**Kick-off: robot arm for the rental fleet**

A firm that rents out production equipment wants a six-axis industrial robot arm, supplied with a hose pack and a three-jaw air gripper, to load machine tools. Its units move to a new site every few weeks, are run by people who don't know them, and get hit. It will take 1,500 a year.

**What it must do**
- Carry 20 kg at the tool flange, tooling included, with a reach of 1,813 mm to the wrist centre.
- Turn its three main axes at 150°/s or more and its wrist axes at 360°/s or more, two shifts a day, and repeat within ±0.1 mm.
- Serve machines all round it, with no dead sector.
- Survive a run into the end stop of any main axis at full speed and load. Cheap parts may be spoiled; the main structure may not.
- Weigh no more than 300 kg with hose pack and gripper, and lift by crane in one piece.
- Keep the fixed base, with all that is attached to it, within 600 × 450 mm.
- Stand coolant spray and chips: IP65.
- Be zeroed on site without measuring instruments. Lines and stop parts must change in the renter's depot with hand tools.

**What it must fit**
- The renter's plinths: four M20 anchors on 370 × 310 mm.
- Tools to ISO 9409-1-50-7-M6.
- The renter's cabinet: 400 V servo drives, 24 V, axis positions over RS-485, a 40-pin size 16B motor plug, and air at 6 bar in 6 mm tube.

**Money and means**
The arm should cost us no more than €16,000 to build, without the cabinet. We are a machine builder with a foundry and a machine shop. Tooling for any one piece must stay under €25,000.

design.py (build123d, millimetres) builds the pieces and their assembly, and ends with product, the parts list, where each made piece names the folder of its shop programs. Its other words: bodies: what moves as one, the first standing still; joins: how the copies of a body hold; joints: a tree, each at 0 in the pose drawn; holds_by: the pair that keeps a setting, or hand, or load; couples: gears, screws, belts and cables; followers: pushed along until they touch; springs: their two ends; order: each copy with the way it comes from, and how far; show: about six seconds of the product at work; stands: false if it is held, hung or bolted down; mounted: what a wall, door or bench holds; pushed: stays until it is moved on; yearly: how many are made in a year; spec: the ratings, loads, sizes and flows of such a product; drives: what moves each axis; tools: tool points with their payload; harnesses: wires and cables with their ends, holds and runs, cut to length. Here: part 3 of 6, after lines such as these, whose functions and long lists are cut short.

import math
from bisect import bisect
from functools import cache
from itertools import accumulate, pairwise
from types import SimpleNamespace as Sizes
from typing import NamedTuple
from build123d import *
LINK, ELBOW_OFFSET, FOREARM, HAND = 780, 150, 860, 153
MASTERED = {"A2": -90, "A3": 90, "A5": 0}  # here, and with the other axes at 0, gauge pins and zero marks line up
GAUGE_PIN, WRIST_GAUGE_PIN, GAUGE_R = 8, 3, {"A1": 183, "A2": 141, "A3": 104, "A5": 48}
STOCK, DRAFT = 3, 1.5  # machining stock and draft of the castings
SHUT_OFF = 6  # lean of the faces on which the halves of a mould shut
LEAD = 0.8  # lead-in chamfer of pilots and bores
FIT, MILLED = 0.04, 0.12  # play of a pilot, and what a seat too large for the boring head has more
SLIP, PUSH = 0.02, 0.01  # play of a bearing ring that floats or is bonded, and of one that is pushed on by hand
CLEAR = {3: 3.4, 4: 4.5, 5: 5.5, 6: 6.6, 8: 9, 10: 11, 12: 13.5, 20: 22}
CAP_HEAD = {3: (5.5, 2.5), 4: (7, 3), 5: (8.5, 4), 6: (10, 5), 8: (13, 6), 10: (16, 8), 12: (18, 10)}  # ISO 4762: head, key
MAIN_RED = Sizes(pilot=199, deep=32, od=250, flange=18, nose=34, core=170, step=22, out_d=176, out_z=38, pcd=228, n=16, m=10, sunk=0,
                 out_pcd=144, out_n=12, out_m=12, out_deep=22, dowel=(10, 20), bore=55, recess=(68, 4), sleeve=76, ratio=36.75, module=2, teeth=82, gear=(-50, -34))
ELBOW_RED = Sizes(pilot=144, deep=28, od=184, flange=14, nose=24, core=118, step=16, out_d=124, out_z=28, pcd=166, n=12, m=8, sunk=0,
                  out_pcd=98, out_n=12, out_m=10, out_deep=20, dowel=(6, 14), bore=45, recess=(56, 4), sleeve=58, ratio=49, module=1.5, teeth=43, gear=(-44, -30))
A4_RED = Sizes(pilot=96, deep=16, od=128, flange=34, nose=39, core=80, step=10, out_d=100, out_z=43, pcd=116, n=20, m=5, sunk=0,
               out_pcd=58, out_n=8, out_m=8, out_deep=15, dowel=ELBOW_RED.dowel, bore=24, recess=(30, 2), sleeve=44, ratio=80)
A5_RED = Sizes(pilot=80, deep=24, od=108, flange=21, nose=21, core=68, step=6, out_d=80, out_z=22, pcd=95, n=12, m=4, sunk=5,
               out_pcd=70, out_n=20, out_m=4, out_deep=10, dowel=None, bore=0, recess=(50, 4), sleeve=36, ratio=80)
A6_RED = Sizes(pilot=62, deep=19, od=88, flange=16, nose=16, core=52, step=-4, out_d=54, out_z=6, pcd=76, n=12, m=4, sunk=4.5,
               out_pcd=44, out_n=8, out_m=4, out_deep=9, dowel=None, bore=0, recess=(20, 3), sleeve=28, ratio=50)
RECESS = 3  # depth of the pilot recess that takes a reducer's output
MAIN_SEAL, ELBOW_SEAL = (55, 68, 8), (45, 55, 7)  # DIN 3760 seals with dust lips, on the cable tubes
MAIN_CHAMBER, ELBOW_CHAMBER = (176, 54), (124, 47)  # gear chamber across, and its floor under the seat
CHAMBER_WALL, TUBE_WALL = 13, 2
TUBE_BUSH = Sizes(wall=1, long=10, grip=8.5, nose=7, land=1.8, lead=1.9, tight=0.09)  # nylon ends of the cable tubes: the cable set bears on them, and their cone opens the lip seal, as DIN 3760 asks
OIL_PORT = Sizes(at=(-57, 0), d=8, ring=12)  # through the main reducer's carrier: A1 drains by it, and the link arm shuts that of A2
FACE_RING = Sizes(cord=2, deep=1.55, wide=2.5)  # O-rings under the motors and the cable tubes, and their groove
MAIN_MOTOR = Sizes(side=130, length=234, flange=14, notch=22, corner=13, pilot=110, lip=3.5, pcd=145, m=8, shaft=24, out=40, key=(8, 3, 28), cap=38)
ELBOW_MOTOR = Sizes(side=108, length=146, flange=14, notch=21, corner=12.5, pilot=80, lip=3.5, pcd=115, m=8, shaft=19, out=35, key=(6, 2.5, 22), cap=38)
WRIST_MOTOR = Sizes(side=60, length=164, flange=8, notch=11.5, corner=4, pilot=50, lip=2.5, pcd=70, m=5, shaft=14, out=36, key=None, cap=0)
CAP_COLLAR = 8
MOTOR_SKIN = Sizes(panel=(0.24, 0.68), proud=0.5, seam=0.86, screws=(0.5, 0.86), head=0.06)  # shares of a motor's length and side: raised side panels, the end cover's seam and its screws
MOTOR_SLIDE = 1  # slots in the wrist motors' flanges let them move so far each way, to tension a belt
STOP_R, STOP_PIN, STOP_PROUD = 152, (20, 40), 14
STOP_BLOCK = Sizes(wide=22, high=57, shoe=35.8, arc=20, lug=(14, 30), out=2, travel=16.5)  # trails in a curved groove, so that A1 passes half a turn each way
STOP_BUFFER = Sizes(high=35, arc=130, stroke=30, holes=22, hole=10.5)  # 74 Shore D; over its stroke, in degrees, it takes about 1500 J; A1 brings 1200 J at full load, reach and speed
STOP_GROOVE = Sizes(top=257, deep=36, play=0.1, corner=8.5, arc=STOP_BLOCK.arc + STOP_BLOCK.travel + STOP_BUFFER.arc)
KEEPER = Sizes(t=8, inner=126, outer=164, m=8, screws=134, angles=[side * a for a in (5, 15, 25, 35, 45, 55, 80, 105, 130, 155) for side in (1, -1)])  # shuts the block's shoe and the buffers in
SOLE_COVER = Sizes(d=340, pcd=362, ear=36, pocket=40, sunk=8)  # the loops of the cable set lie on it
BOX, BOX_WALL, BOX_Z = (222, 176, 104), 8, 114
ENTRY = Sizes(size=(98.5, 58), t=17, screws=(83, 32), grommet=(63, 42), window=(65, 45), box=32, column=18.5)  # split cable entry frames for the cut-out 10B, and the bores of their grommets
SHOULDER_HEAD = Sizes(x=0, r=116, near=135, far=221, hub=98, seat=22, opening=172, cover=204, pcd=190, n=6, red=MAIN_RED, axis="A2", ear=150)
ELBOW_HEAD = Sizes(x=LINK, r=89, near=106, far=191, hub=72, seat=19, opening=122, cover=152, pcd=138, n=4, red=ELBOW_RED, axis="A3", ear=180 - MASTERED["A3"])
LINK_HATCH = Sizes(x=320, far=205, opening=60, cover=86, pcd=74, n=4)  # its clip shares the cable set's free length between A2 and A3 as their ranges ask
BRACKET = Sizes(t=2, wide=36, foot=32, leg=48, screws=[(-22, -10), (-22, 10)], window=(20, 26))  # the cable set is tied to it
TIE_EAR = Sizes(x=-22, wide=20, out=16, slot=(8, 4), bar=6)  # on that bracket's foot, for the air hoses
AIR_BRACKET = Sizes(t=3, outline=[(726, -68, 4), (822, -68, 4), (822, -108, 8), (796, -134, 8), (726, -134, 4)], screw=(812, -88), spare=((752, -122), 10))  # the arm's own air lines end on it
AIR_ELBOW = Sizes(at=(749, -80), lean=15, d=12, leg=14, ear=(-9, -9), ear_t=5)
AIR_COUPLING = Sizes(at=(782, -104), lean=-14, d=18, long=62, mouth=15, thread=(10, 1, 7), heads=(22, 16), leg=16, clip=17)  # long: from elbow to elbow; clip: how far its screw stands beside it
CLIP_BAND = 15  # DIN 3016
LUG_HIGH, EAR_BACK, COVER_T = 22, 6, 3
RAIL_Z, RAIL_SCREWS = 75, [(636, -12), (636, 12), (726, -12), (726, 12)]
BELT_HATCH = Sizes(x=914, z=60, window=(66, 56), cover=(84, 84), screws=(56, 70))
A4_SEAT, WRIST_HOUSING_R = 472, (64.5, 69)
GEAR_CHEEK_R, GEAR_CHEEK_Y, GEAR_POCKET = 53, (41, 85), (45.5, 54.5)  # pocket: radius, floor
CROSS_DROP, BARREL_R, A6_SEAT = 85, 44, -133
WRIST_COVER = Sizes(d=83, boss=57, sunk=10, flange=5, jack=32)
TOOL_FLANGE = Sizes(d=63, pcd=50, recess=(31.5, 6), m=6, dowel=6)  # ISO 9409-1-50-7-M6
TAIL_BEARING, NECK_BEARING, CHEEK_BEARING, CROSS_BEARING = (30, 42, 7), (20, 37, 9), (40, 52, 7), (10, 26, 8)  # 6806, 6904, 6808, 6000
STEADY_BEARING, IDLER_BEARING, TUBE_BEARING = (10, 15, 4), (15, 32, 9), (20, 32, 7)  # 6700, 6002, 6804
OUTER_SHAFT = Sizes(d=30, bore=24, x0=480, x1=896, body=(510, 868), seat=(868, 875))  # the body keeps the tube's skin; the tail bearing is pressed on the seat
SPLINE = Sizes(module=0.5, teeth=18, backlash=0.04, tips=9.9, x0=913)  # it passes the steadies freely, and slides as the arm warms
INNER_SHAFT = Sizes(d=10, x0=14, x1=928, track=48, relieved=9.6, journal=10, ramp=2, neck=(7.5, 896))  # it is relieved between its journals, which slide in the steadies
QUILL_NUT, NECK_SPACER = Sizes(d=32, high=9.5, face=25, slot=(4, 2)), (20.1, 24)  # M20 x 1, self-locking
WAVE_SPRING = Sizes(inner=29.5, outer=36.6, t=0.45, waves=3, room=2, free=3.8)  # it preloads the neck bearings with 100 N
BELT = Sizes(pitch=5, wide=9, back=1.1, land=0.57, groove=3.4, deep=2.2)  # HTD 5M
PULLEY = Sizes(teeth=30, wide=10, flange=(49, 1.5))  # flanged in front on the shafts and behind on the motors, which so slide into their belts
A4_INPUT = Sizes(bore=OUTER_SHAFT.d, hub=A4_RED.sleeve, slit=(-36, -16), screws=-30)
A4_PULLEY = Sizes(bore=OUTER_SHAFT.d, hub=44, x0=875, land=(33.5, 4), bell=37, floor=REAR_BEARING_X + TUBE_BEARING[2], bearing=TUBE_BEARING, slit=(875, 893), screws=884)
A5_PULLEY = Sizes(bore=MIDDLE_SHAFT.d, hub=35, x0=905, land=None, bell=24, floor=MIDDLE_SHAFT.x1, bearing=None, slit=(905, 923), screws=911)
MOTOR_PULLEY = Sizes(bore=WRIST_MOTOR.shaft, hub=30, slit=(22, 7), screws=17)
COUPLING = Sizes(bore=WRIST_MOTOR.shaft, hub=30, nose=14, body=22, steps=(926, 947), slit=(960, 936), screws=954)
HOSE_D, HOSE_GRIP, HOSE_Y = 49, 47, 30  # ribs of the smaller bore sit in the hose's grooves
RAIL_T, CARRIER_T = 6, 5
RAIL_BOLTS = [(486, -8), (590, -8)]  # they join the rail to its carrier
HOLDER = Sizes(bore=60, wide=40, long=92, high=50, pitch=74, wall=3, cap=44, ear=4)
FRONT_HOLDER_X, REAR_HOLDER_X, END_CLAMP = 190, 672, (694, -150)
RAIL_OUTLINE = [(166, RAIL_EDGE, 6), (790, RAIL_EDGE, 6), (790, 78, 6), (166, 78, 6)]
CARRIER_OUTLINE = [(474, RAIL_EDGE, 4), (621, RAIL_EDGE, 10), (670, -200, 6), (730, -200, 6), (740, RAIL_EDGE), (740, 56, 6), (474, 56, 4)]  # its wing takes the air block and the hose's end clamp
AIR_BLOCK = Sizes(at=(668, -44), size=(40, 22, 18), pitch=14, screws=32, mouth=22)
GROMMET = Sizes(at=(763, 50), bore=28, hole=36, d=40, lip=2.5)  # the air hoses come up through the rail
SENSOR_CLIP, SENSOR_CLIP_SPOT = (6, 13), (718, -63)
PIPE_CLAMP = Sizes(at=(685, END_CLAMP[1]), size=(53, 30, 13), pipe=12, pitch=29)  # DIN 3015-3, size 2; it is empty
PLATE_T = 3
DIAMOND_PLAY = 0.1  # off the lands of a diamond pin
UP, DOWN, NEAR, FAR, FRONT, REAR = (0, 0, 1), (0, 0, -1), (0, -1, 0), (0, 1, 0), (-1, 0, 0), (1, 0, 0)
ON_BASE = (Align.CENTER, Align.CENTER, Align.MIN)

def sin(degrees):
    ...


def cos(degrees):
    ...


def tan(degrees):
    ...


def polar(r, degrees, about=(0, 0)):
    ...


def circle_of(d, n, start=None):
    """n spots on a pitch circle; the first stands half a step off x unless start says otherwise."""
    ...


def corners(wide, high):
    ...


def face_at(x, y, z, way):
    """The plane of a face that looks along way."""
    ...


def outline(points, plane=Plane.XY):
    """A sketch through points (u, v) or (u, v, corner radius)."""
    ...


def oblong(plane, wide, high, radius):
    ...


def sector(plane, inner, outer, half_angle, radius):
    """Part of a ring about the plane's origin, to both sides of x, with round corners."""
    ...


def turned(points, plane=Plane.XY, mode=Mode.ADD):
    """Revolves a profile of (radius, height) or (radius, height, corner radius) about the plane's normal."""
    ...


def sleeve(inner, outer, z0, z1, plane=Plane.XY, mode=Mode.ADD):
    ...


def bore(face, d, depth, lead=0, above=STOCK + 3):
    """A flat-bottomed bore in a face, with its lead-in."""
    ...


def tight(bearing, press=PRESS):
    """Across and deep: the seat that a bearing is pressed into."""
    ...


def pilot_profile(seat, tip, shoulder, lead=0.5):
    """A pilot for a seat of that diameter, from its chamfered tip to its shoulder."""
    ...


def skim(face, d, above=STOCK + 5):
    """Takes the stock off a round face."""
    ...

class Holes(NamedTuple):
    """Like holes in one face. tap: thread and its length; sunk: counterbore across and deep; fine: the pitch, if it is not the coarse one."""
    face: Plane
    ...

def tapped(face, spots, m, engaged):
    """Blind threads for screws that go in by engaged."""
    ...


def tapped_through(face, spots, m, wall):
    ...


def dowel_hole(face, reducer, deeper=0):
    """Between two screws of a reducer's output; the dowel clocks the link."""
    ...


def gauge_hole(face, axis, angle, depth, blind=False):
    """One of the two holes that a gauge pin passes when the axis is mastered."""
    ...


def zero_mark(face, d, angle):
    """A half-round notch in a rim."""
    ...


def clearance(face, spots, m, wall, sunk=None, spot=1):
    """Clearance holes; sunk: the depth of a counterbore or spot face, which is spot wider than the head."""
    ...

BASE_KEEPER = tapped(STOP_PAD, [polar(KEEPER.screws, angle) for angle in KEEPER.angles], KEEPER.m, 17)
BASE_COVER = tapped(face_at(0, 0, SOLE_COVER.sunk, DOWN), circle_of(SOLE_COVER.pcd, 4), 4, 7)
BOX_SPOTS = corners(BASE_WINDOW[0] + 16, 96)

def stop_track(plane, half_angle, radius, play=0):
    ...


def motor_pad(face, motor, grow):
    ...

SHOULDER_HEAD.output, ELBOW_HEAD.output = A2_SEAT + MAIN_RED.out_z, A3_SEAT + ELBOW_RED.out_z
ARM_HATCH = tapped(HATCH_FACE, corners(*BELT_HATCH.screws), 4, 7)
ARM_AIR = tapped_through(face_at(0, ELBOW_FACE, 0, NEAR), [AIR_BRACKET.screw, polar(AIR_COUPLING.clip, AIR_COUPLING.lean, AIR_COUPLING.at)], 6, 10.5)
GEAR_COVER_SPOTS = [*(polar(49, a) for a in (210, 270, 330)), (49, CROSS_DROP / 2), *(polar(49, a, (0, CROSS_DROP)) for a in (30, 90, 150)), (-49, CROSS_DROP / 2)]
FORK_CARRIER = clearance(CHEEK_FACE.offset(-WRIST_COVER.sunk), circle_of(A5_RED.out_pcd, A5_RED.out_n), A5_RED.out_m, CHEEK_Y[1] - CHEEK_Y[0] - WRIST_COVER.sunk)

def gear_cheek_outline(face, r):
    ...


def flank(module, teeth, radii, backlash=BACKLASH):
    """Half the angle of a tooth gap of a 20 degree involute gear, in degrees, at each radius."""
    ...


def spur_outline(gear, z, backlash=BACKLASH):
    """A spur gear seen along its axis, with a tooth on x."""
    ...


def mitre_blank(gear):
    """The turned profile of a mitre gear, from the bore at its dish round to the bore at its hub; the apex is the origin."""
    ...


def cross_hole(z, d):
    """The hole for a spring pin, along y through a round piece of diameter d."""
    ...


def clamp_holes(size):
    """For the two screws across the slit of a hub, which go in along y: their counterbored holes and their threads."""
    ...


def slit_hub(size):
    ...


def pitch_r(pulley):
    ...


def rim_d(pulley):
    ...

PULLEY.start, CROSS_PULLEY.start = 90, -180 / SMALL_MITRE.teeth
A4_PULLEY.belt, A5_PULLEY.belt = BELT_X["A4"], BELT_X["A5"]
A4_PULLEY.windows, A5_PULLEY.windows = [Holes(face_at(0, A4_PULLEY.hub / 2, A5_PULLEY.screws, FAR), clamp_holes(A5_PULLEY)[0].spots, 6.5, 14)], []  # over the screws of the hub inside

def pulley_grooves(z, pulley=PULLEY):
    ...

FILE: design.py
def bell_profile(size):
    """From the hub's end to the rim's; the land bears on the inner ring of a bearing."""
    (flange, t), back = PULLEY.flange, size.belt - PULLEY.wide / 2
    start = [(size.land[0] / 2, size.x0), *((d / 2, size.x0 + size.land[1]) for d in (size.land[0], size.hub))] if size.land else [(size.hub / 2, size.x0)]
    return [*start, (size.hub / 2, back - t), (flange / 2, back - t), (flange / 2, back), (rim_d(PULLEY) / 2, back), (rim_d(PULLEY) / 2, back + PULLEY.wide)]


def head_seats(size):
    """The face, width and places of the seats of a hub's screws; on a thin hub they are open to the side."""
    holes = clamp_holes(size)[0]
    return holes.face.offset(-holes.sunk[1]), holes.sunk[0], holes.spots


def open_seats(size):
    face, wide, spots = head_seats(size)
    with BuildSketch(face) as seats, Locations(*((u + math.copysign(wide / 2, u), v) for u, v in spots)):
        Rectangle(wide, wide)
    extrude(seats.sketch, size.hub / 2, mode=Mode.SUBTRACT)


def bell_pulley(size):
    """A toothed rim on a bell, which reaches over the next shaft's hub."""
    profile = bell_profile(size)
    with BuildPart() as pulley:
        turned([(size.bore / 2, size.x0), *profile, (size.bell / 2, profile[-1][1]), (size.bell / 2, size.floor), (size.bore / 2, size.floor)])
        if size.bearing:
            bore(face_at(0, 0, size.floor, UP), *tight(size.bearing), 0.3)
        pulley_grooves(size.belt)
        slit_hub(size)
        open_seats(size)
        for holes in size.windows:
            holes.cut()
    return pulley.part


def make_a4_pulley():
    return bell_pulley(A4_PULLEY)


def make_a5_pulley():
    return bell_pulley(A5_PULLEY)


COUPLING_PROFILE = [(d / 2, x) for d, ends in zip((COUPLING.nose, COUPLING.body, COUPLING.hub), pairwise((SPLINE.x0, *COUPLING.steps, COUPLING.slit[0]))) for x in ends]
COUPLING.deep = COUPLING.slit[0] - INNER_SHAFT.x1 - 1

def spline_socket():
    """The outline of the broach."""
    radii = [SPLINE.module * (SPLINE.teeth / 2 + rise) for rise in (-1, -0.5, 0, 0.6, 1.2)]
    side = list(zip(radii, flank(SPLINE.module, SPLINE.teeth, radii, 0)))
    return [polar(r, 360 * (k + 0.5) / SPLINE.teeth + way * half) for k in range(SPLINE.teeth) for way in (-1, 1) for r, half in side[::way]]


def make_coupling():
    """Clamped on the A6 motor's shaft; the inner shaft's long free end takes up any offset."""
    with BuildPart() as coupling:
        turned([(0, SPLINE.x0), *COUPLING_PROFILE, (0, COUPLING.slit[0])])
        bore(face_at(0, 0, COUPLING.slit[0], UP), COUPLING.bore, COUPLING.deep, 0.5)
        extrude(outline(spline_socket(), Plane.XY.offset(SPLINE.x0)), COUPLING.steps[1] - SPLINE.x0, mode=Mode.SUBTRACT)
        slit_hub(COUPLING)
    return coupling.part


def cable_tube_profile(reducer, chamber, seal):
    (flange, t), r, end = reducer.recess, (reducer.bore - FIT) / 2, -chamber[1] - seal[2] - 1
    rim, step, floor = flange / 2 - 0.2, flange / 2 - FACE_RING.wide, reducer.out_z - t
    return [(rim, reducer.out_z), (rim, floor + FACE_RING.deep), (step, floor + FACE_RING.deep), (step, floor + 0.1), (r, floor + 0.1), (r, end + 1), (r - 0.25, end)]


def cable_tube(reducer, chamber, seal):
    profile = cable_tube_profile(reducer, chamber, seal)
    r, top, end = reducer.bore / 2 - TUBE_WALL, profile[0][1], profile[-1][1]
    with BuildPart() as tube:
        turned([(r, top - LEAD), (r + LEAD, top), *profile, (r + LEAD, end), (r, end + LEAD)])
    return tube.part


@cache
def make_main_cable_tube():
    return cable_tube(MAIN_RED, MAIN_CHAMBER, MAIN_SEAL)


def make_elbow_cable_tube():
    return cable_tube(ELBOW_RED, ELBOW_CHAMBER, ELBOW_SEAL)


def bush_profiles(tube):
    """Inside and outside, from the spigot to the nose, for a tube of that outside diameter."""
    b, seat, r = TUBE_BUSH, tube / 2 - TUBE_WALL, tube / 2
    return ([(seat - b.wall + 0.1, -b.long), (seat - b.wall, 0), (seat - b.wall + 0.05, b.nose / 2, 12), (r - b.lead - 0.7, b.nose, 0.3)],
            [(seat - 0.25, -b.long), (seat + b.tight / 2, -b.grip), (seat + b.tight / 2, 0), (r - 0.1, 0), (r - 0.1, b.land), (r - b.lead, b.nose, 0.3)])


def tube_bush(tube):
    inside, outside = bush_profiles(tube)
    with BuildPart() as bush:
        turned(inside + outside[::-1])
    return bush.part


@cache
def make_main_tube_bush():
    return tube_bush(MAIN_RED.bore)


@cache
def make_elbow_tube_bush():
    return tube_bush(ELBOW_RED.bore)


BRACKET_WINDOW = face_at(BRACKET.t, 0, BRACKET.leg - 8 - BRACKET.window[1] / 2, REAR)


def tie_ear():
    e = TIE_EAR
    root, tip = -BRACKET.wide / 2, -BRACKET.wide / 2 - e.out
    with BuildSketch() as ear:
        add(outline([(e.x - e.wide / 2, root), (e.x - e.wide / 2, tip, 3), (e.x + e.wide / 2, tip, 3), (e.x + e.wide / 2, root)]))
        with Locations((e.x, tip + e.bar + e.slot[1] / 2)):
            RectangleRounded(*e.slot, 1, mode=Mode.SUBTRACT)
    return ear.sketch


def make_cable_bracket():
    b = BRACKET
    with BuildPart() as bracket:
        extrude(outline([(-b.foot, 0), (b.t, 0, 2 * b.t), (b.t, b.leg), (0, b.leg), (0, b.t, b.t), (-b.foot, b.t)], Plane.XZ), b.wide / 2, both=True)
        extrude(tie_ear(), b.t, UP)
        extrude(oblong(BRACKET_WINDOW, *b.window, 4), -b.t, mode=Mode.SUBTRACT)
        clearance(Plane.XY.offset(b.t), b.screws, 5, b.t).cut()
    return bracket.part


AIR_BRACKET_TOP = Plane.XY.offset(AIR_BRACKET.t)
AIR_ELBOW_SEAT, AIR_COUPLING_SEAT = (AIR_BRACKET_TOP.location * Pos(*size.at) * Rot(0, 0, size.lean) for size in (AIR_ELBOW, AIR_COUPLING))
AIR_BRACKET_THREAD = tapped_through(Plane(AIR_ELBOW_SEAT), [AIR_ELBOW.ear], 3, AIR_BRACKET.t)


def make_air_bracket():
    spot, d = AIR_BRACKET.spare
    with BuildPart() as bracket:
        extrude(outline(AIR_BRACKET.outline), AIR_BRACKET.t)
        for holes in (clearance(AIR_BRACKET_TOP, ARM_AIR.spots, 6, AIR_BRACKET.t), Holes(AIR_BRACKET_TOP, [spot], d, AIR_BRACKET.t), AIR_BRACKET_THREAD):
            holes.cut()
    return bracket.part


STOP_CENTRE = face_at(-STOP_R, 0, 0, UP)
STOP_SHOE, STOP_LUG = stop_track(STOP_CENTRE, STOP_BLOCK.arc, 3), oblong(face_at(STOP_BLOCK.out, 0, 0, UP), *STOP_BLOCK.lug, 2)
KEEPER_SCREWS = clearance(Plane.XY.offset(KEEPER.t), BASE_KEEPER.spots, KEEPER.m, KEEPER.t)


def make_stop_block():
    with BuildPart() as block:
        extrude(STOP_SHOE, STOP_BLOCK.shoe)
        extrude(STOP_LUG, STOP_BLOCK.high)
    return block.part


@cache
def stop_buffer_room():
    """Cored holes, into which the buffer is crushed."""
    b = STOP_BUFFER
    with BuildPart() as room:
        for k in range(b.holes):
            post(polar(STOP_R, (b.arc - 2) * ((k + 0.5) / b.holes - 0.5), (-STOP_R, 0)), b.hole + 1, b.hole, 0, b.high - 4)
    return room.part


@cache
def make_stop_buffer():
    with BuildPart() as buffer:
        loft([stop_track(STOP_CENTRE.offset(z), STOP_BUFFER.arc / 2 - math.degrees(draft / STOP_R), STOP_GROOVE.corner - draft, -draft) for z, draft in ((0, 0), (STOP_BUFFER.high, 0.4))], ruled=True)
        add(stop_buffer_room(), mode=Mode.SUBTRACT)
    return buffer.part


def make_stop_keeper():
    with BuildPart() as keeper:
        sleeve(2 * KEEPER.inner, 2 * KEEPER.outer, 0, KEEPER.t)
        lug = STOP_R + STOP_BLOCK.out - STOP_BLOCK.lug[0] / 2
        extrude(sector(Plane.XY, lug - 0.5, KEEPER.outer + 10, STOP_BLOCK.travel + STOP_BUFFER.stroke + 7, 3), KEEPER.t, mode=Mode.SUBTRACT)
        KEEPER_SCREWS.cut()
    return keeper.part


# ================================================================ covers, tool flange and connector box
COVER_SCREWS = clearance(face_at(0, 0, WRIST_COVER.flange, UP), FORK_CARRIER.spots, A5_RED.out_m, WRIST_COVER.flange)
COVER_JACKS = tapped(face_at(0, 0, WRIST_COVER.sunk, UP), circle_of(WRIST_COVER.jack, 2, 0), 5, 5)
COVER_PILOT = FORK_CARRIER.depth + RECESS
COVER_PROFILES = ([*pilot_profile(A5_RED.recess[0], -COVER_PILOT, 0, LEAD), (WRIST_COVER.d / 2, 0)],
                  [(WRIST_COVER.boss / 2 - 1, WRIST_COVER.sunk), (WRIST_COVER.boss / 2, WRIST_COVER.sunk - 1), (WRIST_COVER.boss / 2, WRIST_COVER.flange), (WRIST_COVER.d / 2, WRIST_COVER.flange)])


def make_wrist_cover():
    """Closes the near cheek, and centres it on the A5 output."""
    pilot, cap = COVER_PROFILES
    with BuildPart() as cover:
        turned([(0, -COVER_PILOT), *pilot, *cap[::-1], (0, WRIST_COVER.sunk)])
        COVER_SCREWS.cut()
        COVER_JACKS.cut()
    return cover.part


FLANGE_T = HAND + A6_SEAT - A6_RED.out_z
FLANGE_THREADS = tapped_through(Plane.XY, circle_of(TOOL_FLANGE.pcd, 8, 0)[1:], TOOL_FLANGE.m, FLANGE_T)
FLANGE_DOWEL = Holes(Plane.XY, [(TOOL_FLANGE.pcd / 2, 0)], TOOL_FLANGE.dowel, FLANGE_T, reamed=True)
FLANGE_MARK = zero_mark(Plane.XY, TOOL_FLANGE.d, 0)
FLANGE_SCREWS = clearance(Plane.XY, circle_of(A6_RED.out_pcd, A6_RED.out_n), A6_RED.out_m, FLANGE_T, sunk=5)
FLANGE_PROFILE = [*pilot_profile(A6_RED.recess[0], -FLANGE_T - 2.5, -FLANGE_T), (TOOL_FLANGE.d / 2, -FLANGE_T), (TOOL_FLANGE.d / 2, -0.5), (TOOL_FLANGE.d / 2 - 0.5, 0)]


def make_tool_flange():
    with BuildPart() as flange:
        turned([(0, FLANGE_PROFILE[0][1]), *FLANGE_PROFILE, (0, 0)])
        bore(Plane.XY, *TOOL_FLANGE.recess, 0.5)
        for holes in (FLANGE_THREADS, FLANGE_DOWEL, FLANGE_SCREWS, FLANGE_MARK):
            holes.cut()
    return flange.part


def round_cover(head):
    with BuildPart() as cover:
        sleeve(0, head.cover, 0, COVER_T)
        clearance(Plane.XY.offset(COVER_T), circle_of(head.pcd, head.n), 4, COVER_T).cut()
    return cover.part


def make_shoulder_cover():
    return round_cover(SHOULDER_HEAD)


def make_elbow_cover():
    return round_cover(ELBOW_HEAD)


def make_clamp_cover():
    return round_cover(LINK_HATCH)


def make_sole_cover():
    with BuildPart() as cover:
        with BuildSketch():
            Circle(SOLE_COVER.d / 2)
            with Locations(*BASE_COVER.spots):
                Circle(SOLE_COVER.ear / 2)
        extrude(amount=COVER_T)
        clearance(Plane.XY.offset(COVER_T), BASE_COVER.spots, 4, COVER_T).cut()
    return cover.part


def make_belt_cover():
    with BuildPart() as cover:
        extrude(oblong(Plane.XY, *BELT_HATCH.cover, 8), COVER_T)
        clearance(Plane.XY.offset(COVER_T), ARM_HATCH.spots, 4, COVER_T).cut()
    return cover.part


def make_gear_cover():
    with BuildPart() as cover:
        extrude(gear_cheek_outline(Plane.XY, GEAR_CHEEK_R + 0.5), COVER_T)
        clearance(Plane.XY.offset(COVER_T), GEAR_COVER_SPOTS, 3, COVER_T).cut()
    return cover.part


BOARD, BOARD_AT = (150, 64, 1.6), (0, 41, 18)  # on the floor of the box, with its plugs toward the lid
BOX_CORNERS, BOX_DRAFT, LID_T = (10, 28), 1, 6  # the corners' radii outside and inside
LID_SEAL = Sizes(cord=3.5, wide=4, deep=2.5, land=1.5)  # sponge cord in a groove of the rim
BOX_FLOOR, BOX_RIM, BOX_SIDE = face_at(0, 0, 0, DOWN), face_at(0, 0, BOX[2], UP), face_at(BOX[0] / 2 - 0.5, 0, 0, REAR)
BOARD_SPOTS = corners(BOARD[0] - 10, BOARD[1] - 10)
BOX_PORTS = {"data": (30, 68), "sensor": (-16, 80), "bus": (-44, 80), "air a": (-16, 50), "air b": (-44, 50)}  # on the far side; the motor inlet and its levers have the near side to themselves
MOTOR_INLET = Sizes(window=(86, 36), seat=(93, 43), flange=(113, 43), screws=(103, 32), high=29, pivot=(22.5, 12), grip=(64, 26))  # size 16B housing
MOTOR_INSERT = Sizes(body=(71, 34), frame=(84.5, 34), screws=(77.5, 27), seat=15, t=2, back=-8, front=26, bar=(3, 5), rows=4, pins=40, pitch=(6.5, 6))  # size 16B
INSERT_THREADS = tapped_through(Plane.XY.offset(MOTOR_INSERT.seat), corners(*MOTOR_INSERT.screws), 3, 8)
BOX_SCREWS = clearance(face_at(0, 0, BOX_WALL, UP), BOX_SPOTS, 6, BOX_WALL, sunk=1.5, spot=2)
BOX_LID = tapped(BOX_RIM, corners(BOX[0] - 14, BOX[1] - 14), 5, 10)
BOX_ENTRY = tapped(face_at(0, -42, 0, DOWN), corners(*ENTRY.screws), 5, 8)
BOX_BOARD = tapped(face_at(*BOARD_AT, UP), BOARD_SPOTS, 3, 6.5)
BOX_EARTH = tapped(face_at(-66, -14, BOARD_AT[2], UP), [(0, 0)], 5, 9)
EARTH_WASHER, BOND_WASHER = (5.3, 10, 1.4), (8.4, 15, 1.6)  # DIN 6798 A
BOX_INLET = tapped_through(face_at(-BOX_SIDE.origin.X, -14, 66, FRONT), corners(*MOTOR_INLET.screws), 4, BOX_WALL + 4)
INLET_SEAT = oblong(BOX_INLET.face, MOTOR_INLET.flange[0] + 8, MOTOR_INLET.flange[1] + 8, 8.5)
BOX_HOLES = {m: Holes(BOX_SIDE, [BOX_PORTS[name] for name in names], m - 1.5, BOX_WALL, tap=(m, BOX_WALL), fine=1.5) for m, *names in ((20, "data"), (16, "sensor", "bus"), (12, "air a", "air b"))}
PORT_FACE = 10  # a spot face is so much wider than its thread


def box_outline(z, inset=0.0):
    """The outside at height z, or a line that runs with the inside and lies inset within the outside."""
    flare = z * tan(BOX_DRAFT)
    return oblong(Plane.XY.offset(z), *(size + 2 * (flare - inset) for size in BOX[:2]), flare + (BOX_CORNERS[1] + BOX_WALL - inset if inset else BOX_CORNERS[0]))


LID_SEAL.inner, LID_SEAL.middle, LID_SEAL.outer = (box_outline(BOX[2], BOX_WALL - LID_SEAL.land - share * LID_SEAL.wide) for share in (0, 0.5, 1))


@cache
def connector_box_outside():
    with BuildPart() as box:
        loft([box_outline(-2), box_outline(BOX[2] + 2)], ruled=True)
    return box.part


@cache
def connector_box_room():
    top = BOARD_AT[2] + 1.5 - BOX_WALL
    with BuildPart() as room:
        loft([box_outline(BOX_WALL, BOX_WALL), box_outline(BOX[2] + 2, BOX_WALL)], ruled=True)
        fillet(room.faces().sort_by(Axis.Z)[0].edges(), 2.5)
        for holes, d in ((BOX_BOARD, 8), (BOX_EARTH, 12), (BOX_ENTRY, 12)):
            for place in holes.places():
                turned([(0, top), (d / 2, top, 0.5), (d / 2 + 0.5, 0, 2), (d / 2 + 3, 0), (d / 2 + 3, -1), (0, -1)], face_at(place.position.X, place.position.Y, BOX_WALL, UP), Mode.SUBTRACT)
    return room.part


def make_connector_box():
    """A sealed cup: its floor shuts the base's window, and the cable set comes through it in a split entry."""
    with BuildPart() as box:
        add(connector_box_outside())
        add(connector_box_room(), mode=Mode.SUBTRACT)
        skim(BOX_FLOOR, 320)
        skim(BOX_RIM, 320)
        extrude(LID_SEAL.outer - LID_SEAL.inner, -LID_SEAL.deep, mode=Mode.SUBTRACT)
        for holes, d in ((BOX_BOARD, 10), (BOX_EARTH, 14), *((holes, m + PORT_FACE) for m, holes in BOX_HOLES.items())):
            for place in holes.places():
                skim(Plane(place), d)
        extrude(INLET_SEAT, STOCK, mode=Mode.SUBTRACT)
        extrude(oblong(BOX_INLET.face, *MOTOR_INLET.window, 5), -BOX_WALL - 1, mode=Mode.SUBTRACT)
        extrude(oblong(BOX_ENTRY.face, *ENTRY.window, 8), -BOX_WALL - 1, mode=Mode.SUBTRACT)
        for holes in (BOX_SCREWS, BOX_LID, BOX_ENTRY, BOX_BOARD, BOX_EARTH, BOX_INLET, *BOX_HOLES.values()):
            holes.cut()
    return box.part


def make_box_lid():
    with BuildPart() as lid:
        extrude(Pos(0, 0, -BOX[2]) * box_outline(BOX[2]), LID_T)
        clearance(Plane.XY.offset(LID_T), BOX_LID.spots, 5, LID_T).cut()
    return lid.part


def make_resolver_board():
    with BuildPart() as board:
        extrude(oblong(Plane.XY, *BOARD[:2], 3), BOARD[2])
        Holes(Plane.XY.offset(BOARD[2]), BOARD_SPOTS, 3.2, BOARD[2]).cut()
    return board.part


# ================================================================ reducers, bought
def reducer_flange(r):
    return clearance(face_at(0, 0, r.flange, UP), circle_of(r.pcd, r.n), r.m, r.flange, r.sunk or None)


def reducer_output_holes(r):
    return tapped_through(face_at(0, 0, r.out_z, UP), circle_of(r.out_pcd, r.out_n), r.out_m, r.out_deep)


def carrier_profile(r, play):
    """The carrier, with the races of its output bearings; that of A4 has one large crossed roller."""
    core, out = r.core / 2 + play, (r.out_d - FIT) / 2 + play
    vee = ((0, -2), (2, 0), (0, 2))
    small = [(core + dr, z + dz) for z in (6 - r.deep, r.step - 4) for dr, dz in vee if r is not A4_RED]
    large = [(out + 2 * dr, (r.step + r.flange) / 2 + 2 * dz) for dr, dz in vee if r is A4_RED]
    return [(0, -r.deep), (core, -r.deep), *small, (core, r.step - play), (out, r.step - play), *large, (out, r.out_z), (0, r.out_z)]


def input_profile(r, play):
    """The input shaft inside the carrier, with its eccentrics or its wave generator."""
    shaft, top = r.sleeve / 2 + play, r.out_z - 11 + play
    return [(0, -r.deep), (shaft, -r.deep), (shaft, 4 - r.deep - play), (shaft + 4, 4 - r.deep - play), (shaft + 4, top - 6), (shaft, top - 6), (shaft, top), (0, top)]


@cache
def ring_of(inner, outer, high):
    with BuildPart() as ring:
        sleeve(inner, outer, 0, high)
    return ring.part


O_CORD = 2.5
A4_MARK, A6_MARK = zero_mark(Plane.XY.offset(A4_RED.flange), A4_RED.od, 180), zero_mark(Plane.XY.offset(A6_RED.flange), TOOL_FLANGE.d + 1, 0)
A5_GAUGE_WAY = gauge_hole(Plane.XY.offset(A5_RED.flange), "A5", MASTERED["A5"], A5_RED.flange)._replace(d=WRIST_GAUGE_PIN + 1)


def reducer_case(r, *marks):
    with BuildPart() as case:
        turned([(0, -r.deep), ((r.pilot - FIT) / 2 - LEAD, -r.deep), ((r.pilot - FIT) / 2, LEAD - r.deep), ((r.pilot - FIT) / 2, 0), (0, 0)])
        sleeve(0, r.od, 0, r.flange)
        if r.nose > r.flange:
            sleeve(0, max(r.pilot, r.out_d + 6), r.flange, r.nose)
            sleeve(r.pilot - 1.6 * O_CORD, r.pilot, -8 - 0.7 * O_CORD, -8 + 0.7 * O_CORD, mode=Mode.SUBTRACT)
        turned(carrier_profile(r, 0.05), mode=Mode.SUBTRACT)
        if r.out_z < r.nose:
            sleeve(0, TOOL_FLANGE.d + 1, r.out_z - 1, r.nose, mode=Mode.SUBTRACT)
        for holes in (reducer_flange(r), *marks):
            holes.cut()
    return case.part


def reducer_output(r):
    with BuildPart() as output:
        turned(carrier_profile(r, 0))
        turned(input_profile(r, 0.05), mode=Mode.SUBTRACT)
        bore(face_at(0, 0, r.out_z, UP), *r.recess)
        if r.bore:
            sleeve(0, r.bore, -r.deep, r.out_z, mode=Mode.SUBTRACT)
        reducer_output_holes(r).cut()
        if r.dowel:
            dowel_hole(face_at(0, 0, r.out_z, UP), r, 1)._replace(d=r.dowel[0] + SLIP).cut()
        if r is MAIN_RED:
            Holes(face_at(0, 0, r.out_z, UP), [OIL_PORT.at], OIL_PORT.d, r.out_z + r.deep, sunk=(OIL_PORT.ring + 2 * FACE_RING.wide, FACE_RING.deep)).cut()
    return output.part


def reducer_centre_gear(r):
    with BuildPart() as shaft:
        turned(input_profile(r, 0))
        sleeve(0, r.sleeve, r.gear[1], -r.deep)
        extrude(spur_outline(r, r.gear[0]), r.gear[1] - r.gear[0], UP)
        sleeve(0, r.bore + 2, r.gear[0], r.out_z, mode=Mode.SUBTRACT)
    return shaft.part


def make_a4_reducer_input():
    with BuildPart() as shaft:
        turned(input_profile(A4_RED, 0))
        sleeve(0, A4_INPUT.hub, A4_INPUT.slit[0], -A4_RED.deep)
        sleeve(0, A4_RED.bore, -A4_RED.deep, A4_RED.out_z, mode=Mode.SUBTRACT)
        sleeve(0, A4_INPUT.bore, A4_INPUT.slit[0], A4_SEAT - OUTER_SHAFT.x0, mode=Mode.SUBTRACT)
        slit_hub(A4_INPUT)
    return shaft.part


def reducer_stub_input(r, gear, apex):
    """apex: how far under the seat the apex of its mitre gear lies."""
    with BuildPart() as shaft:
        turned(input_profile(r, 0))
        sleeve(0, gear.bore + 4, gear.end - apex, -r.deep)
        sleeve(0, gear.bore, mitre_blank(gear)[0][1] - apex, -r.deep)
        cross_hole(gear.pin - apex, gear.bore).cut()
    return shaft.part


# ================================================================ servo motors, bought
class Socket(NamedTuple):
    mouth: tuple
    way: tuple
    plug: tuple  # across, long, thread


M23_PLUG, M17_PLUG, M12_PLUG, COUPLING_NUT = (26, 58, 23), (21, 48, 17), (15, 28, 12), 7
MAIN_MOTOR.sockets = {"power": Socket((16, -85, 128), DOWN, M23_PLUG), "resolver": Socket((-20, -85, 180), DOWN, M23_PLUG)}
ELBOW_MOTOR.sockets = {"power": Socket((-102, -14, 58), FRONT, M23_PLUG), "resolver": Socket((-102, -14, 28), FRONT, M23_PLUG)}
WRIST_MOTOR.sockets = {"power": Socket((-11.5, -56, 124), DOWN, M17_PLUG), "resolver": Socket((11.5, -56, 124), DOWN, M17_PLUG)}


def motor_flange(m):
    return clearance(face_at(0, 0, m.flange, UP), circle_of(m.pcd, 4), m.m, m.flange)


def motor_rooms(m):
    """Across and along: stator, brake and resolver."""
    return {"stator": (0.84 * m.side, 0.12 * m.length, 0.6 * m.length), "brake": (0.72 * m.side, 0.68 * m.length, 0.82 * m.length),
            "resolver": (0.5 * m.side, 0.85 * m.length, 0.94 * m.length)}


def motor_housing(m):
    with BuildPart() as housing:
        extrude(motor_pad(Plane.XY, m, 0), m.flange)
        for z0, z1, less in ((m.flange, 0.2 * m.length, 0), (0.2 * m.length, 0.72 * m.length, 2), (0.72 * m.length, m.length, 0)):  # shield, stack, brake housing
            with BuildSketch(Plane.XY.offset(z0)) as cross:
                Rectangle(m.side - less, m.side - less)
                with Locations(*corners(m.side, m.side)):
                    RectangleRounded(2 * m.notch, 2 * m.notch, m.notch / 2.5, mode=Mode.SUBTRACT)
            extrude(cross.sketch, z1 - z0)
        chamfer(housing.faces().sort_by(Axis.Z)[-1].edges(), m.side / 50)
        sleeve(0, m.pilot - FIT, -m.lip, 0)
        first, last = (share * m.length for share in MOTOR_SKIN.panel)
        for side in (FRONT, REAR, FAR):
            extrude(oblong(Plane(Vector(side) * (m.side / 2 + MOTOR_SKIN.proud) + (0, 0, (first + last) / 2), UP, side), last - first, m.side - 2.4 * m.notch, 3), -2)
        with BuildSketch(Plane.XY.offset(MOTOR_SKIN.seam * m.length)) as seam:
            Rectangle(m.side + 1, m.side + 1)
            Rectangle(m.side - 1.6, m.side - 1.6, mode=Mode.SUBTRACT)
        extrude(seam.sketch, 1, mode=Mode.SUBTRACT)
        with BuildSketch(Plane.XY.offset(m.length)) as heads, Locations(*corners(*(share * m.side for share in MOTOR_SKIN.screws))):
            Circle(MOTOR_SKIN.head * m.side / 2 + 0.4)
            Circle(MOTOR_SKIN.head * m.side / 2, mode=Mode.SUBTRACT)
            RegularPolygon(MOTOR_SKIN.head * m.side / 4, 6)
        extrude(heads.sketch, -2, mode=Mode.SUBTRACT)
        if m is MAIN_MOTOR:
            sleeve(0, m.cap + 4, m.length, m.length + CAP_COLLAR)
        if m is ELBOW_MOTOR:
            extrude(outline(circle_of(96, 8), Plane.XY.offset(m.length)), CAP_COLLAR, taper=15)
            extrude(outline([(-50, -40), (-94, -34, 8), (-94, 34, 8), (-50, 40)], Plane.XY.offset(m.flange)), 96, taper=2)
        for (x, y, z), way, (d, long, thread) in m.sockets.values():
            sleeve(0, thread, 0, COUPLING_NUT, face_at(x, y, z, way))
            sleeve(0, d - 2, -(34 if way == DOWN else 10), 0, face_at(x, y, z, way))
            if way == DOWN:
                extrude(oblong(face_at(x, -m.side / 2 + 2, z + 26, NEAR), d - 4, d, 4), -y - m.side / 2 + 10)
        sleeve(0, m.shaft + 6.1, -m.lip, 0.95 * m.length, mode=Mode.SUBTRACT)
        for d, z0, z1 in motor_rooms(m).values():
            sleeve(0, d, z0, z1, mode=Mode.SUBTRACT)
        if m is WRIST_MOTOR:
            with BuildSketch() as slots, Locations(*motor_flange(m).spots):
                SlotCenterToCenter(2 * MOTOR_SLIDE, CLEAR[m.m])
            extrude(slots.sketch, m.flange, mode=Mode.SUBTRACT)
        else:
            motor_flange(m).cut()
    return housing.part


def motor_inside(m, what):
    """The wound stator, the spring-applied brake or the resolver."""
    d, z0, z1 = motor_rooms(m)[what]
    with BuildPart() as part:
        sleeve(0.52 * m.side if what == "stator" else m.shaft + 7, d, z0, z1)
    return part.part


def motor_rotor(m):
    with BuildPart() as rotor:
        d, z0, z1 = motor_rooms(m)["stator"]
        sleeve(0, m.shaft, -m.out, 0)
        sleeve(0, m.shaft + 6, -m.lip, 0.94 * m.length)
        sleeve(0, 0.52 * m.side - 1, z0 + 0.2, z1 - 0.2)
        if m.key:
            wide, high, long = m.key
            extrude(oblong(face_at(m.shaft / 2 + high, 0, 4 + long / 2 - m.out, REAR), wide, long, wide / 2 - 0.1), -2 * high)
            rotor_thread(m).cut()
    return rotor.part


def rotor_thread(m):
    return tapped_through(face_at(0, 0, -m.out, DOWN), [(0, 0)], 8 if m is MAIN_MOTOR else 6, 19)  # DIN 332 centre hole


@cache
def make_motor_cap():
    with BuildPart() as cap:
        turned([(0, 0), (MAIN_MOTOR.cap / 2, 0), (MAIN_MOTOR.cap / 2, 10, 2), (0, 10)])
    return cap.part


@cache
def plug_of(d, long, thread):
    with BuildPart() as plug:
        r = d / 2
        turned([(0, 0), (r, 0), (r, 0.3 * long), (r - 2, 0.32 * long), (r - 2, 0.4 * long), (r - 0.7, 0.42 * long), (r - 0.7, 0.78 * long), (r - 3, 0.8 * long), (0, 0.8 * long)])
        extrude(outline(circle_of(d - 2, 6), Plane.XY.offset(0.8 * long)), 0.2 * long)
        sleeve(0, thread, 0, COUPLING_NUT + 1, mode=Mode.SUBTRACT)
    return plug.part


# ================================================================ standard parts
@cache
def cap_screw(m, length):
    with BuildPart() as screw:  # ISO 4762
        head, key = CAP_HEAD[m]
        turned([(0, -length), (0.42 * m, -length), (m / 2, 0.08 * m - length), (m / 2, 0), (head / 2, 0), (head / 2, 0.9 * m), (head / 2 - 0.09 * m, m), (0, m)])
        extrude(outline(circle_of(key / cos(30), 6), Plane.XY.offset(m)), -0.55 * m, mode=Mode.SUBTRACT)
    return screw.part


@cache
def circlip(groove, t, wide, lug, eye):
    r = groove / 2
    with BuildPart() as ring:  # DIN 471
        with BuildSketch():
            with Locations((0, 0.2 * wide)):
                Circle(r + 0.8 * wide)
            Rectangle(2.4 + 4 * eye, r + lug, align=(Align.CENTER, Align.MAX))
            Circle(r + lug, mode=Mode.INTERSECT)
            Circle(r, mode=Mode.SUBTRACT)
            Rectangle(2.4, 2 * r, align=(Align.CENTER, Align.MAX), mode=Mode.SUBTRACT)
            with Locations(*((side * (1.2 + eye), -math.sqrt((r + lug / 2) ** 2 - (1.2 + eye) ** 2)) for side in (-1, 1))):
                Circle(eye / 2, mode=Mode.SUBTRACT)
        extrude(amount=t)
    return ring.part


def circlip_of(size):
    return circlip(size.groove, size.t, size.wide, size.lug, size.eye)


def make_wave_spring():
    w = WAVE_SPRING
    swing = (w.room - w.t) / 2
    with BuildPart() as spring:
        rims = [Edge.make_spline([(*polar(d / 2, a), swing + (swing + 0.15) * sin(w.waves * a)) for a in range(5, 360, 10)]) for d in (w.inner, w.outer)]
        add(Solid.extrude(Face.make_surface_from_curves(*rims), (0, 0, w.t)))
    return spring.part


def make_quill_nut():
    n, r = QUILL_NUT, NECK_BEARING[0] / 2
    with BuildPart() as nut:
        turned([(r, 0), (n.face / 2, 0), (n.d / 2, 1.5), (n.d / 2, n.high - 3), (n.d / 2 - 2.5, n.high - 3), (n.d / 2 - 2.5, n.high, 1), (r, n.high)])
        with PolarLocations(n.d / 2, 4):
            Box(2 * n.slot[1], n.slot[0], n.high, align=ON_BASE, mode=Mode.SUBTRACT)
    return nut.part


@cache
def tapping_screw():
    with BuildPart() as screw:  # 2.9 x 13
        turned([(0, -13), (0.3, -13), (1.45, -10.7), (1.45, 0), (2.75, 0), (2.75, 1.4), (1.8, 2.4), (0, 2.4)])
    return screw.part


@cache
def bearing_ring(size, inner):
    d, outside, wide = size
    race, back, ball = d / 2 + 0.16 * (outside - d) + 0.05 * (not inner), (d if inner else outside) / 2, 0.08 * (outside - d)
    with BuildPart() as ring:
        turned([(back, 0), (race, 0), (race, wide / 2 - ball), (race + ball, wide / 2), (race, wide / 2 + ball), (race, wide), (back, wide)])
    return ring.part


@cache
def lip_seal(size):
    with BuildPart() as seal:
        r, outside, wide = size[0] / 2, size[1] / 2, size[2]
        turned([(r + 1, 0), (outside, 0), (outside, wide), (outside - 1.5, wide), (outside - 1.5, 2), (r + 2.5, 2), (r + 2, wide - 1), (r - 0.1, wide - 2)])
    return seal.part


@cache
def o_ring(pilot):
    with BuildPart() as ring:
        Torus((pilot - 0.8 * O_CORD) / 2, O_CORD / 2)
    return ring.part


@cache
def face_ring(inside):
    with BuildPart() as ring:
        Torus((inside + FACE_RING.cord) / 2, FACE_RING.cord / 2)
    return ring.part


def oil_plug():
    with BuildPart() as plug:  # DIN 908
        turned([(0, -12), (6, -12), (6, 0), (8.5, 0), (8.5, 3), (0, 3)])
        extrude(outline(circle_of(6 / cos(30), 6), Plane.XY.offset(3)), -7, mode=Mode.SUBTRACT)
    return plug.part


@cache
def drain_plug():
    with BuildPart() as plug:  # DIN 906
        turned([(0, -10), (5.2, -10), (6, -9.2), (6, 0), (0, 0)])
        extrude(outline(circle_of(6 / cos(30), 6)), -5, mode=Mode.SUBTRACT)
    return plug.part


def buffer_of(size):
    return ring_of(size.pin[0] + FIT, size.d, size.high)


def dowel(d, length):
    with BuildPart() as pin:  # ISO 2338, ISO 8734
        sleeve(0, d, 0, length)
        chamfer(pin.edges().filter_by(GeomType.CIRCLE), d / 10)
    return pin.part


@cache
def diamond_pin(d, length):
    """Its upper half is relieved along x, so that it locates across that way only."""
    with BuildPart() as pin:
        add(dowel(d, length))
        sleeve(d - DIAMOND_PLAY, d + 1, length / 2, length, mode=Mode.SUBTRACT)
        for side in (1, -1):
            extrude(outline([(side * u * d, v * d) for u, v in ((0.1, 0.55), (0.38, 0), (0.1, -0.55), (1, -0.55), (1, 0.55))], Plane.XY.offset(length / 2)), length, mode=Mode.SUBTRACT)
    return pin.part

@cache
def make_motor_pulley():
    with BuildPart() as pulley:
        half, (flange, t) = PULLEY.wide / 2, PULLEY.flange
        sleeve(MOTOR_PULLEY.bore, rim_d(PULLEY), -half, half)
        pulley_grooves(0)
        sleeve(MOTOR_PULLEY.bore, flange, half, half + t)
        sleeve(MOTOR_PULLEY.bore, MOTOR_PULLEY.hub, half + t, MOTOR_PULLEY.slit[0])
        slit_hub(MOTOR_PULLEY)
    return pulley.part


def belt_legs(r, span, idler):
    """The pitch line clockwise, as (length, radius); a straight leg has no radius, and that round the idler a negative one."""
    if not idler:
        return [(span, 0), (math.pi * r, r)] * 2
    back, apart = IDLER_BEARING[1] / 2 + BELT.back, math.hypot(span / 2, idler.x)
    lean = math.asin((r + back) / apart) - math.atan2(idler.x, span / 2)
    side = [((math.pi + lean) * r, r), (math.sqrt(apart ** 2 - (r + back) ** 2), 0)]
    return [(span, 0), *side, (2 * lean * back, -back), *side[::-1]]


def along_belt(s, out, legs):
    """The point that lies s along the belt's pitch line and out beyond it."""
    place = Pos(0, legs[1][1])
    for length, r in legs:
        run = min(s, length)
        place, s = place * (Pos(0, -r) * Rot(0, 0, -math.degrees(run / r)) * Pos(0, r) if r else Pos(run, 0)), s - run
    return tuple((place * Pos(0, out)).position)[:2]


def belt_on(pulley, span, idler=None):
    tooth = [(-1.45, 0), (-1.3, 1.2), (-0.6, 1.9), (0.6, 1.9), (1.3, 1.2), (1.45, 0)]
    legs = belt_legs(pitch_r(pulley), span, idler)
    *starts, whole = accumulate((length for length, r in legs), initial=0)
    teeth = round(whole / BELT.pitch)
    with BuildPart() as belt:
        with BuildSketch():
            with BuildLine():
                for start, (length, r) in zip(starts, legs):
                    points = [along_belt(start + share * length, BELT.back, legs) for share in (0, 0.5, 1)]
                    ThreePointArc(*points) if r else Line(*points[::2])
            make_face()
            add(outline([along_belt((k * whole / teeth + u) % whole, -BELT.land - deep, legs) for k in range(teeth) for u, deep in tooth]), mode=Mode.SUBTRACT)
        extrude(amount=BELT.wide / 2, both=True)
    return belt.part


@cache
def p_clip(d, offset):
    """A rubber-lined clip for a bundle of diameter d, which runs along x, offset beside the screw."""
    with BuildPart() as clip:
        half = CLIP_BAND / 2
        sleeve(0, d + 3.8, -half, half, face_at(0, -offset, d / 2 + 2, REAR))
        extrude(outline([(-half, -offset), (half, -offset), (half, 8, 3), (-half, 8, 3)]), 2)
        sleeve(0, d, -9, 9, face_at(0, -offset, d / 2 + 2, REAR), Mode.SUBTRACT)
        clearance(Plane.XY.offset(2), [(0, 0)], 6, 2).cut()
    return clip.part


@cache
def bulkhead(thread, outside, high, wall):
    """A threaded panel socket or air fitting."""
    with BuildPart() as socket:
        sleeve(0, thread, -wall - 8, 0)
        turned([(0, 0), (outside / 2, 0), (outside / 2, 4), (outside / 2 - 2, 4), (outside / 2 - 2, high, 1), (0, high)])
    return socket.part


def push_in_port(face, d, long):
    """A socket for 6 mm tube with its release ring; its mouth lies long above the face."""
    turned([(0, 0), (d / 2, 0), (d / 2, long - 3), (4, long - 3), (4, long - 1.5), (d / 2, long - 1.5), (d / 2, long), (2, long), (2, long - 3), (0, long - 3)], face)


def make_air_elbow():
    e = AIR_ELBOW
    with BuildPart() as elbow:
        turned([(0, 0), (e.d / 2 + 1, 0), (e.d / 2 + 1, e.d + 2, 3), (0, e.d + 2)])
        for side in (FRONT, NEAR):
            push_in_port(face_at(0, 0, e.d / 2 + 1, side), e.d - 1, e.leg)
        extrude(oblong(face_at(*(u + 2 for u in e.ear), 0, UP), e.d, e.d, 3), e.ear_t)
        clearance(Plane.XY.offset(e.ear_t), [e.ear], 3, e.ear_t).cut()
    return elbow.part


AIR_COUPLING.ports = [face_at(0, end * AIR_COUPLING.long / 2, 0, side) for end, side in ((-1, REAR), (1, FRONT))]


def swivel_elbow(k):
    c = AIR_COUPLING
    r, d = c.d / 2, c.heads[k]
    turned([(0, -r), (d / 2, -r), (d / 2, r, 2), (d / 4, r), (d / 4, r - 2), (0, r - 2)], Plane(c.ports[k].origin))
    push_in_port(c.ports[k], 11, c.leg)


def make_air_coupling():
    """It lies along y: an elbow, the socket with its sliding sleeve, and the plug with a tapped port."""
    c = AIR_COUPLING
    r, half, (m, pitch, long) = c.d / 2, c.long / 2, c.thread
    with BuildPart() as coupling:
        turned([(0, -half), (r - 3, -half), (r - 3, -19), (r + 1.5, -19, 1), (r + 1.5, -9, 1), (r, -9), (r, c.mouth, 0.5), (0, c.mouth)], face_at(0, 0, 0, FAR))
        bore(face_at(0, c.mouth, 0, FAR), m, long + 2 * pitch)
        swivel_elbow(0)
    return coupling.part


def make_air_fitting():
    """A push-in elbow on a hexagon, screwed into the coupling's port."""
    c = AIR_COUPLING
    r, half, (m, _, long) = c.d / 2, c.long / 2, c.thread
    with BuildPart() as fitting:
        turned([(0, c.mouth - long), (m / 2, c.mouth - long), (m / 2, c.mouth), (r - 3, c.mouth), (r - 3, half), (0, half)], face_at(0, 0, 0, FAR))
        extrude(outline(circle_of(c.d, 6, 0), face_at(0, c.mouth + 1, 0, FAR)), 6)
        swivel_elbow(1)
    return fitting.part


@cache
def lock_nut(thread, flats):
    with BuildPart() as nut:
        extrude(outline(circle_of(flats / cos(30), 6)), -3)
        sleeve(0, thread, -3, 0, mode=Mode.SUBTRACT)
    return nut.part


SENSOR_EXIT = Plane((*polar(26, 55), 20), z_dir=(*polar(1, 55), 0))


def make_sensor_socket():
    with BuildPart() as socket:
        add(bulkhead(16, 30, 10, PLATE_T))
        sleeve(0, M12_PLUG[2], 10, 10 + COUPLING_NUT)
    return socket.part


def make_power_socket():
    with BuildPart() as socket:
        add(bulkhead(25, 40, 24, PLATE_T))
        turned([(0, 24), (5, 24), (5, 27, 2), (0, 27)])  # the rivet of its cap
    return socket.part


def make_sensor_plug():
    d, long, thread = M12_PLUG
    with BuildPart() as plug:
        turned([(0, 0), (d / 2, 0), (d / 2, long, 3), (0, long)])
        sleeve(0, 11, -26, 0, SENSOR_EXIT)
        sleeve(0, thread, 0, COUPLING_NUT + 1, mode=Mode.SUBTRACT)
    return plug.part


@cache
def flanged_socket(body, flange, screws, m, high, deep):
    with BuildPart() as socket:
        extrude(oblong(Plane.XY, *flange, 3), 4)
        extrude(oblong(Plane.XY.offset(-deep), *body, 5), high + deep)
        chamfer(socket.faces().sort_by(Axis.Z)[-1].edges(), 2)
        clearance(Plane.XY.offset(4), corners(*screws), m, 4).cut()
    return socket.part


def make_spare_socket():
    (d, _), flange, screws, m, high, deep = SMALL_SOCKETS["spare"]
    with BuildPart() as socket:
        extrude(oblong(Plane.XY, *flange, 3), 4)
        turned([(0, -deep), (d / 2, -deep), (d / 2, 4), (d / 2 + 3, 4), (d / 2 + 3, high, 3), (0, high)])
        clearance(Plane.XY.offset(4), corners(*screws), m, 4).cut()
    return socket.part


def make_motor_inlet():
    size, half = MOTOR_INLET, MOTOR_INLET.seat[1] / 2
    (px, pz), (gx, gz) = size.pivot, size.grip
    with BuildPart() as housing:
        for side in (1, -1):
            cheek = [(px - 6, pz - 5, 3), (px + 8, pz - 5, 3), (gx + 4, gz - 6, 2), (gx + 4, gz + 6, 2), (px + 14, size.high + 6, 3), (px - 6, pz + 4, 3)]
            extrude(outline([(side * x, z, r) for x, z, r in cheek], Plane.XZ), half + 6, both=True)
        Box(2 * gx - 6, 2 * half + 3, 50, align=ON_BASE, mode=Mode.SUBTRACT)
        for side in (1, -1):
            sleeve(0, 6, -half - 7, half + 7, face_at(side * px, 0, pz, FAR))
        add(flanged_socket(size.seat, size.flange, size.screws, 4, size.high, 0))
        for room, z in ((MOTOR_INSERT.body, MOTOR_INSERT.back), (MOTOR_INSERT.frame, MOTOR_INSERT.seat)):
            extrude(oblong(Plane.XY.offset(z), room[0] + 0.4, room[1] + 0.4, 2), 50, mode=Mode.SUBTRACT)
        INSERT_THREADS.cut()
    return housing.part


MOTOR_INSERT.bars = [side * (MOTOR_INSERT.body[1] - MOTOR_INSERT.bar[0]) / 2 for side in (1, -1)]


def make_motor_insert():
    """The crimped contacts snap in from behind; earth cores and screens lie on the two bars beside them."""
    size = MOTOR_INSERT
    with BuildPart() as insert:
        extrude(oblong(Plane.XY.offset(size.back), *size.body, 2), size.front - size.back)
        extrude(oblong(INSERT_THREADS.face, *size.frame, 2), size.t)
        with Locations(*((0, y, size.back - size.bar[1]) for y in size.bars)):
            Box(size.body[0] - 4, *size.bar, align=ON_BASE)
        clearance(INSERT_THREADS.face.offset(size.t), INSERT_THREADS.spots, 3, size.t).cut()
    return insert.part


def make_lid_seal():
    with BuildPart() as seal:
        path = Pos(0, 0, -LID_SEAL.deep / 2) * LID_SEAL.middle.wire()
        with BuildSketch(Plane(path @ 0, z_dir=path % 0)):
            Circle(LID_SEAL.cord / 2)
        sweep(path=path)
    return seal.part


ENTRY_SCREWS = clearance(Plane.XY.offset(ENTRY.t), corners(*ENTRY.screws), 5, ENTRY.t)


@cache
def make_entry_frame():
    with BuildPart() as frame:
        extrude(oblong(Plane.XY, *ENTRY.size, 6), ENTRY.t)
        extrude(oblong(Plane.XY, *ENTRY.grommet, 2), ENTRY.t, mode=Mode.SUBTRACT)
        extrude(oblong(Plane.XY.offset(ENTRY.t / 2), *(size + 4 for size in ENTRY.grommet), 2), 3, both=True, mode=Mode.SUBTRACT)
        ENTRY_SCREWS.cut()
    return frame.part


def entry_grommet(d):
    """It is slit, and the frame squeezes it round the bundle, which is potted there."""
    with BuildPart() as grommet:
        extrude(oblong(Plane.XY, *ENTRY.grommet, 2), ENTRY.t)
        extrude(oblong(Plane.XY.offset(ENTRY.t / 2), *(size + 4 for size in ENTRY.grommet), 2), 3, both=True)
        turned([(0, 0), (d / 2 + 3, 0), (d / 2, 4), (d / 2, ENTRY.t - 4), (d / 2 + 3, ENTRY.t), (0, ENTRY.t)], mode=Mode.SUBTRACT)
    return grommet.part


# ================================================================ dress pack
HOLDER_SPOTS = [(0, side * HOLDER.pitch / 2) for side in (1, -1)]
RAIL_SITES = [(FRONT_HOLDER_X, HOSE_Y), (REAR_HOLDER_X, HOSE_Y)]
RAIL_TOP, CARRIER_TOP = Plane.XY.offset(RAIL_T), Plane.XY.offset(CARRIER_T)
RAIL_THREADS = tapped_through(RAIL_TOP, [(x + u, y + v) for x, y in RAIL_SITES for u, v in HOLDER_SPOTS], 5, RAIL_T)
RAIL_HOLES, RAIL_JOINT = clearance(RAIL_TOP, RAIL_SCREWS, 6, RAIL_T), clearance(RAIL_TOP, RAIL_BOLTS, 8, RAIL_T)
AIR_BLOCK_THREADS = tapped_through(Plane((*AIR_BLOCK.at, CARRIER_T), NEAR, UP), circle_of(AIR_BLOCK.screws, 2, 0), 4, CARRIER_T)
CARRIER_THREADS = [AIR_BLOCK_THREADS, tapped_through(face_at(*END_CLAMP, CARRIER_T, UP), HOLDER_SPOTS, 5, CARRIER_T),
                   tapped_through(CARRIER_TOP, [SENSOR_CLIP_SPOT], 6, CARRIER_T), tapped_through(CARRIER_TOP, RAIL_BOLTS, 8, CARRIER_T)]


def make_dress_rail():
    with BuildPart() as rail:
        extrude(outline(RAIL_OUTLINE), RAIL_T)
        for holes in (RAIL_HOLES, RAIL_JOINT, Holes(RAIL_TOP, [GROMMET.at], GROMMET.hole, RAIL_T), RAIL_THREADS):
            holes.cut()
    return rail.part


def make_rail_carrier():
    with BuildPart() as carrier:
        extrude(outline(CARRIER_OUTLINE), CARRIER_T)
        clearance(CARRIER_TOP, [*RAIL_SCREWS, RAIL_THREADS.spots[-1]], 6, CARRIER_T).cut()  # the last one clears the tip of a holder's screw
        for holes in (clearance(CARRIER_TOP, [PIPE_CLAMP.at], 8, CARRIER_T), *CARRIER_THREADS):
            holes.cut()
    return carrier.part


def make_rail_grommet():
    with BuildPart() as grommet:
        sleeve(GROMMET.bore, GROMMET.d, -GROMMET.lip, RAIL_T + GROMMET.lip)
        fillet(grommet.edges().filter_by(GeomType.CIRCLE), 2)
        sleeve(GROMMET.hole, GROMMET.d, 0, RAIL_T, mode=Mode.SUBTRACT)
    return grommet.part


def make_pipe_clamp():
    long, wide, high = PIPE_CLAMP.size
    with BuildPart() as clamp:
        extrude(oblong(Plane.XY, long, wide, 2), -high)
        for x in (-PIPE_CLAMP.pitch / 2, PIPE_CLAMP.pitch / 2):
            sleeve(0, PIPE_CLAMP.pipe, -wide, wide, face_at(x, 0, 0, FAR), Mode.SUBTRACT)
        clearance(Plane.XY, [(0, 0)], 8, high).cut()
    return clamp.part


def hex_nut(m, flats, high):
    with BuildPart() as nut:  # ISO 4032
        r = flats / 2
        extrude(outline(circle_of(flats / cos(30), 6, 0)), high)
        turned([(m / 2, 0), (r, 0), (r + 1.5, 1), (r + 1.5, high - 1), (r, high), (m / 2, high)], mode=Mode.INTERSECT)
    return nut.part


def post(spot, d0, d1, z0, z1, mode=Mode.ADD):
    turned([(0, z0), (d0 / 2, z0), (d1 / 2, z1), (0, z1)], face_at(*spot, 0, UP), mode)


@cache
def holder_foot_room():
    h, w = HOLDER, HOLDER.wall
    with BuildPart() as room:
        extrude(oblong(Plane.XY, h.wide - 2 * w, h.long - 2 * w, 2), h.high - w, taper=1)
        sleeve(0, h.bore + 2 * w, -h.wide, h.wide, face_at(0, 0, h.high, REAR), Mode.SUBTRACT)
        for spot in HOLDER_SPOTS:
            post(spot, 13, 14, 0, h.high, Mode.SUBTRACT)
            post(spot, 7.5, 6, 0, h.high)
    return room.part


@cache
def make_holder_foot():
    with BuildPart() as foot:
        extrude(oblong(Plane.XY, HOLDER.wide, HOLDER.long, 5), HOLDER.high, taper=1)
        sleeve(0, HOLDER.bore, -HOLDER.wide, HOLDER.wide, face_at(0, 0, HOLDER.high, REAR), Mode.SUBTRACT)
        add(holder_foot_room(), mode=Mode.SUBTRACT)
    return foot.part


def cap_body(inset):
    wide, long = HOLDER.wide - 2 * inset, HOLDER.long - 2 * inset - 2
    loft([oblong(Plane.XY.offset(z), wide - less, across, 5 - inset) for z, less, across in
          ((0, 0, long), (22 - 0.4 * inset, 0.8, long - 0.8), (HOLDER.cap - inset, 1.6, 44 - inset))], ruled=True)


def lean_ends(first, last):
    """Cuts a core off along x by two leaning faces, each through a point (x, z)."""
    top = 2 * max(first[1], last[1])
    foot, head = ([(x + side * (high - z) * tan(SHUT_OFF), z) for (x, high), side in ((first, -1), (last, 1))] for z in (0, top))
    extrude(outline(foot + head[::-1], Plane.XZ), top, both=True, mode=Mode.INTERSECT)


@cache
def holder_cap_room():
    with BuildPart() as room:
        cap_body(HOLDER.wall)
        for spot in HOLDER_SPOTS:
            post(spot, 15, 16.5, 0, HOLDER.cap, Mode.SUBTRACT)
        r, end = HOLDER.bore / 2, HOLDER.wide / 2 + 1
        sleeve(0, HOLDER.bore, -2 * end, 2 * end, Plane.YZ)
        lean_ends((-end, r), (end, r))
    return room.part


@cache
def make_holder_cap():
    with BuildPart() as cap:
        cap_body(0)
        add(holder_cap_room(), mode=Mode.SUBTRACT)
        for spot in HOLDER_SPOTS:
            post(spot, 9.5, 11, HOLDER.ear, HOLDER.cap, Mode.SUBTRACT)
            post(spot, CLEAR[5], CLEAR[5] + 0.2, 0, HOLDER.ear, Mode.SUBTRACT)
    return cap.part


def half_shell(profile):
    """The upper half of a ring about x, from a profile of (x, radius)."""
    revolve(outline(profile), Axis.X, 180)
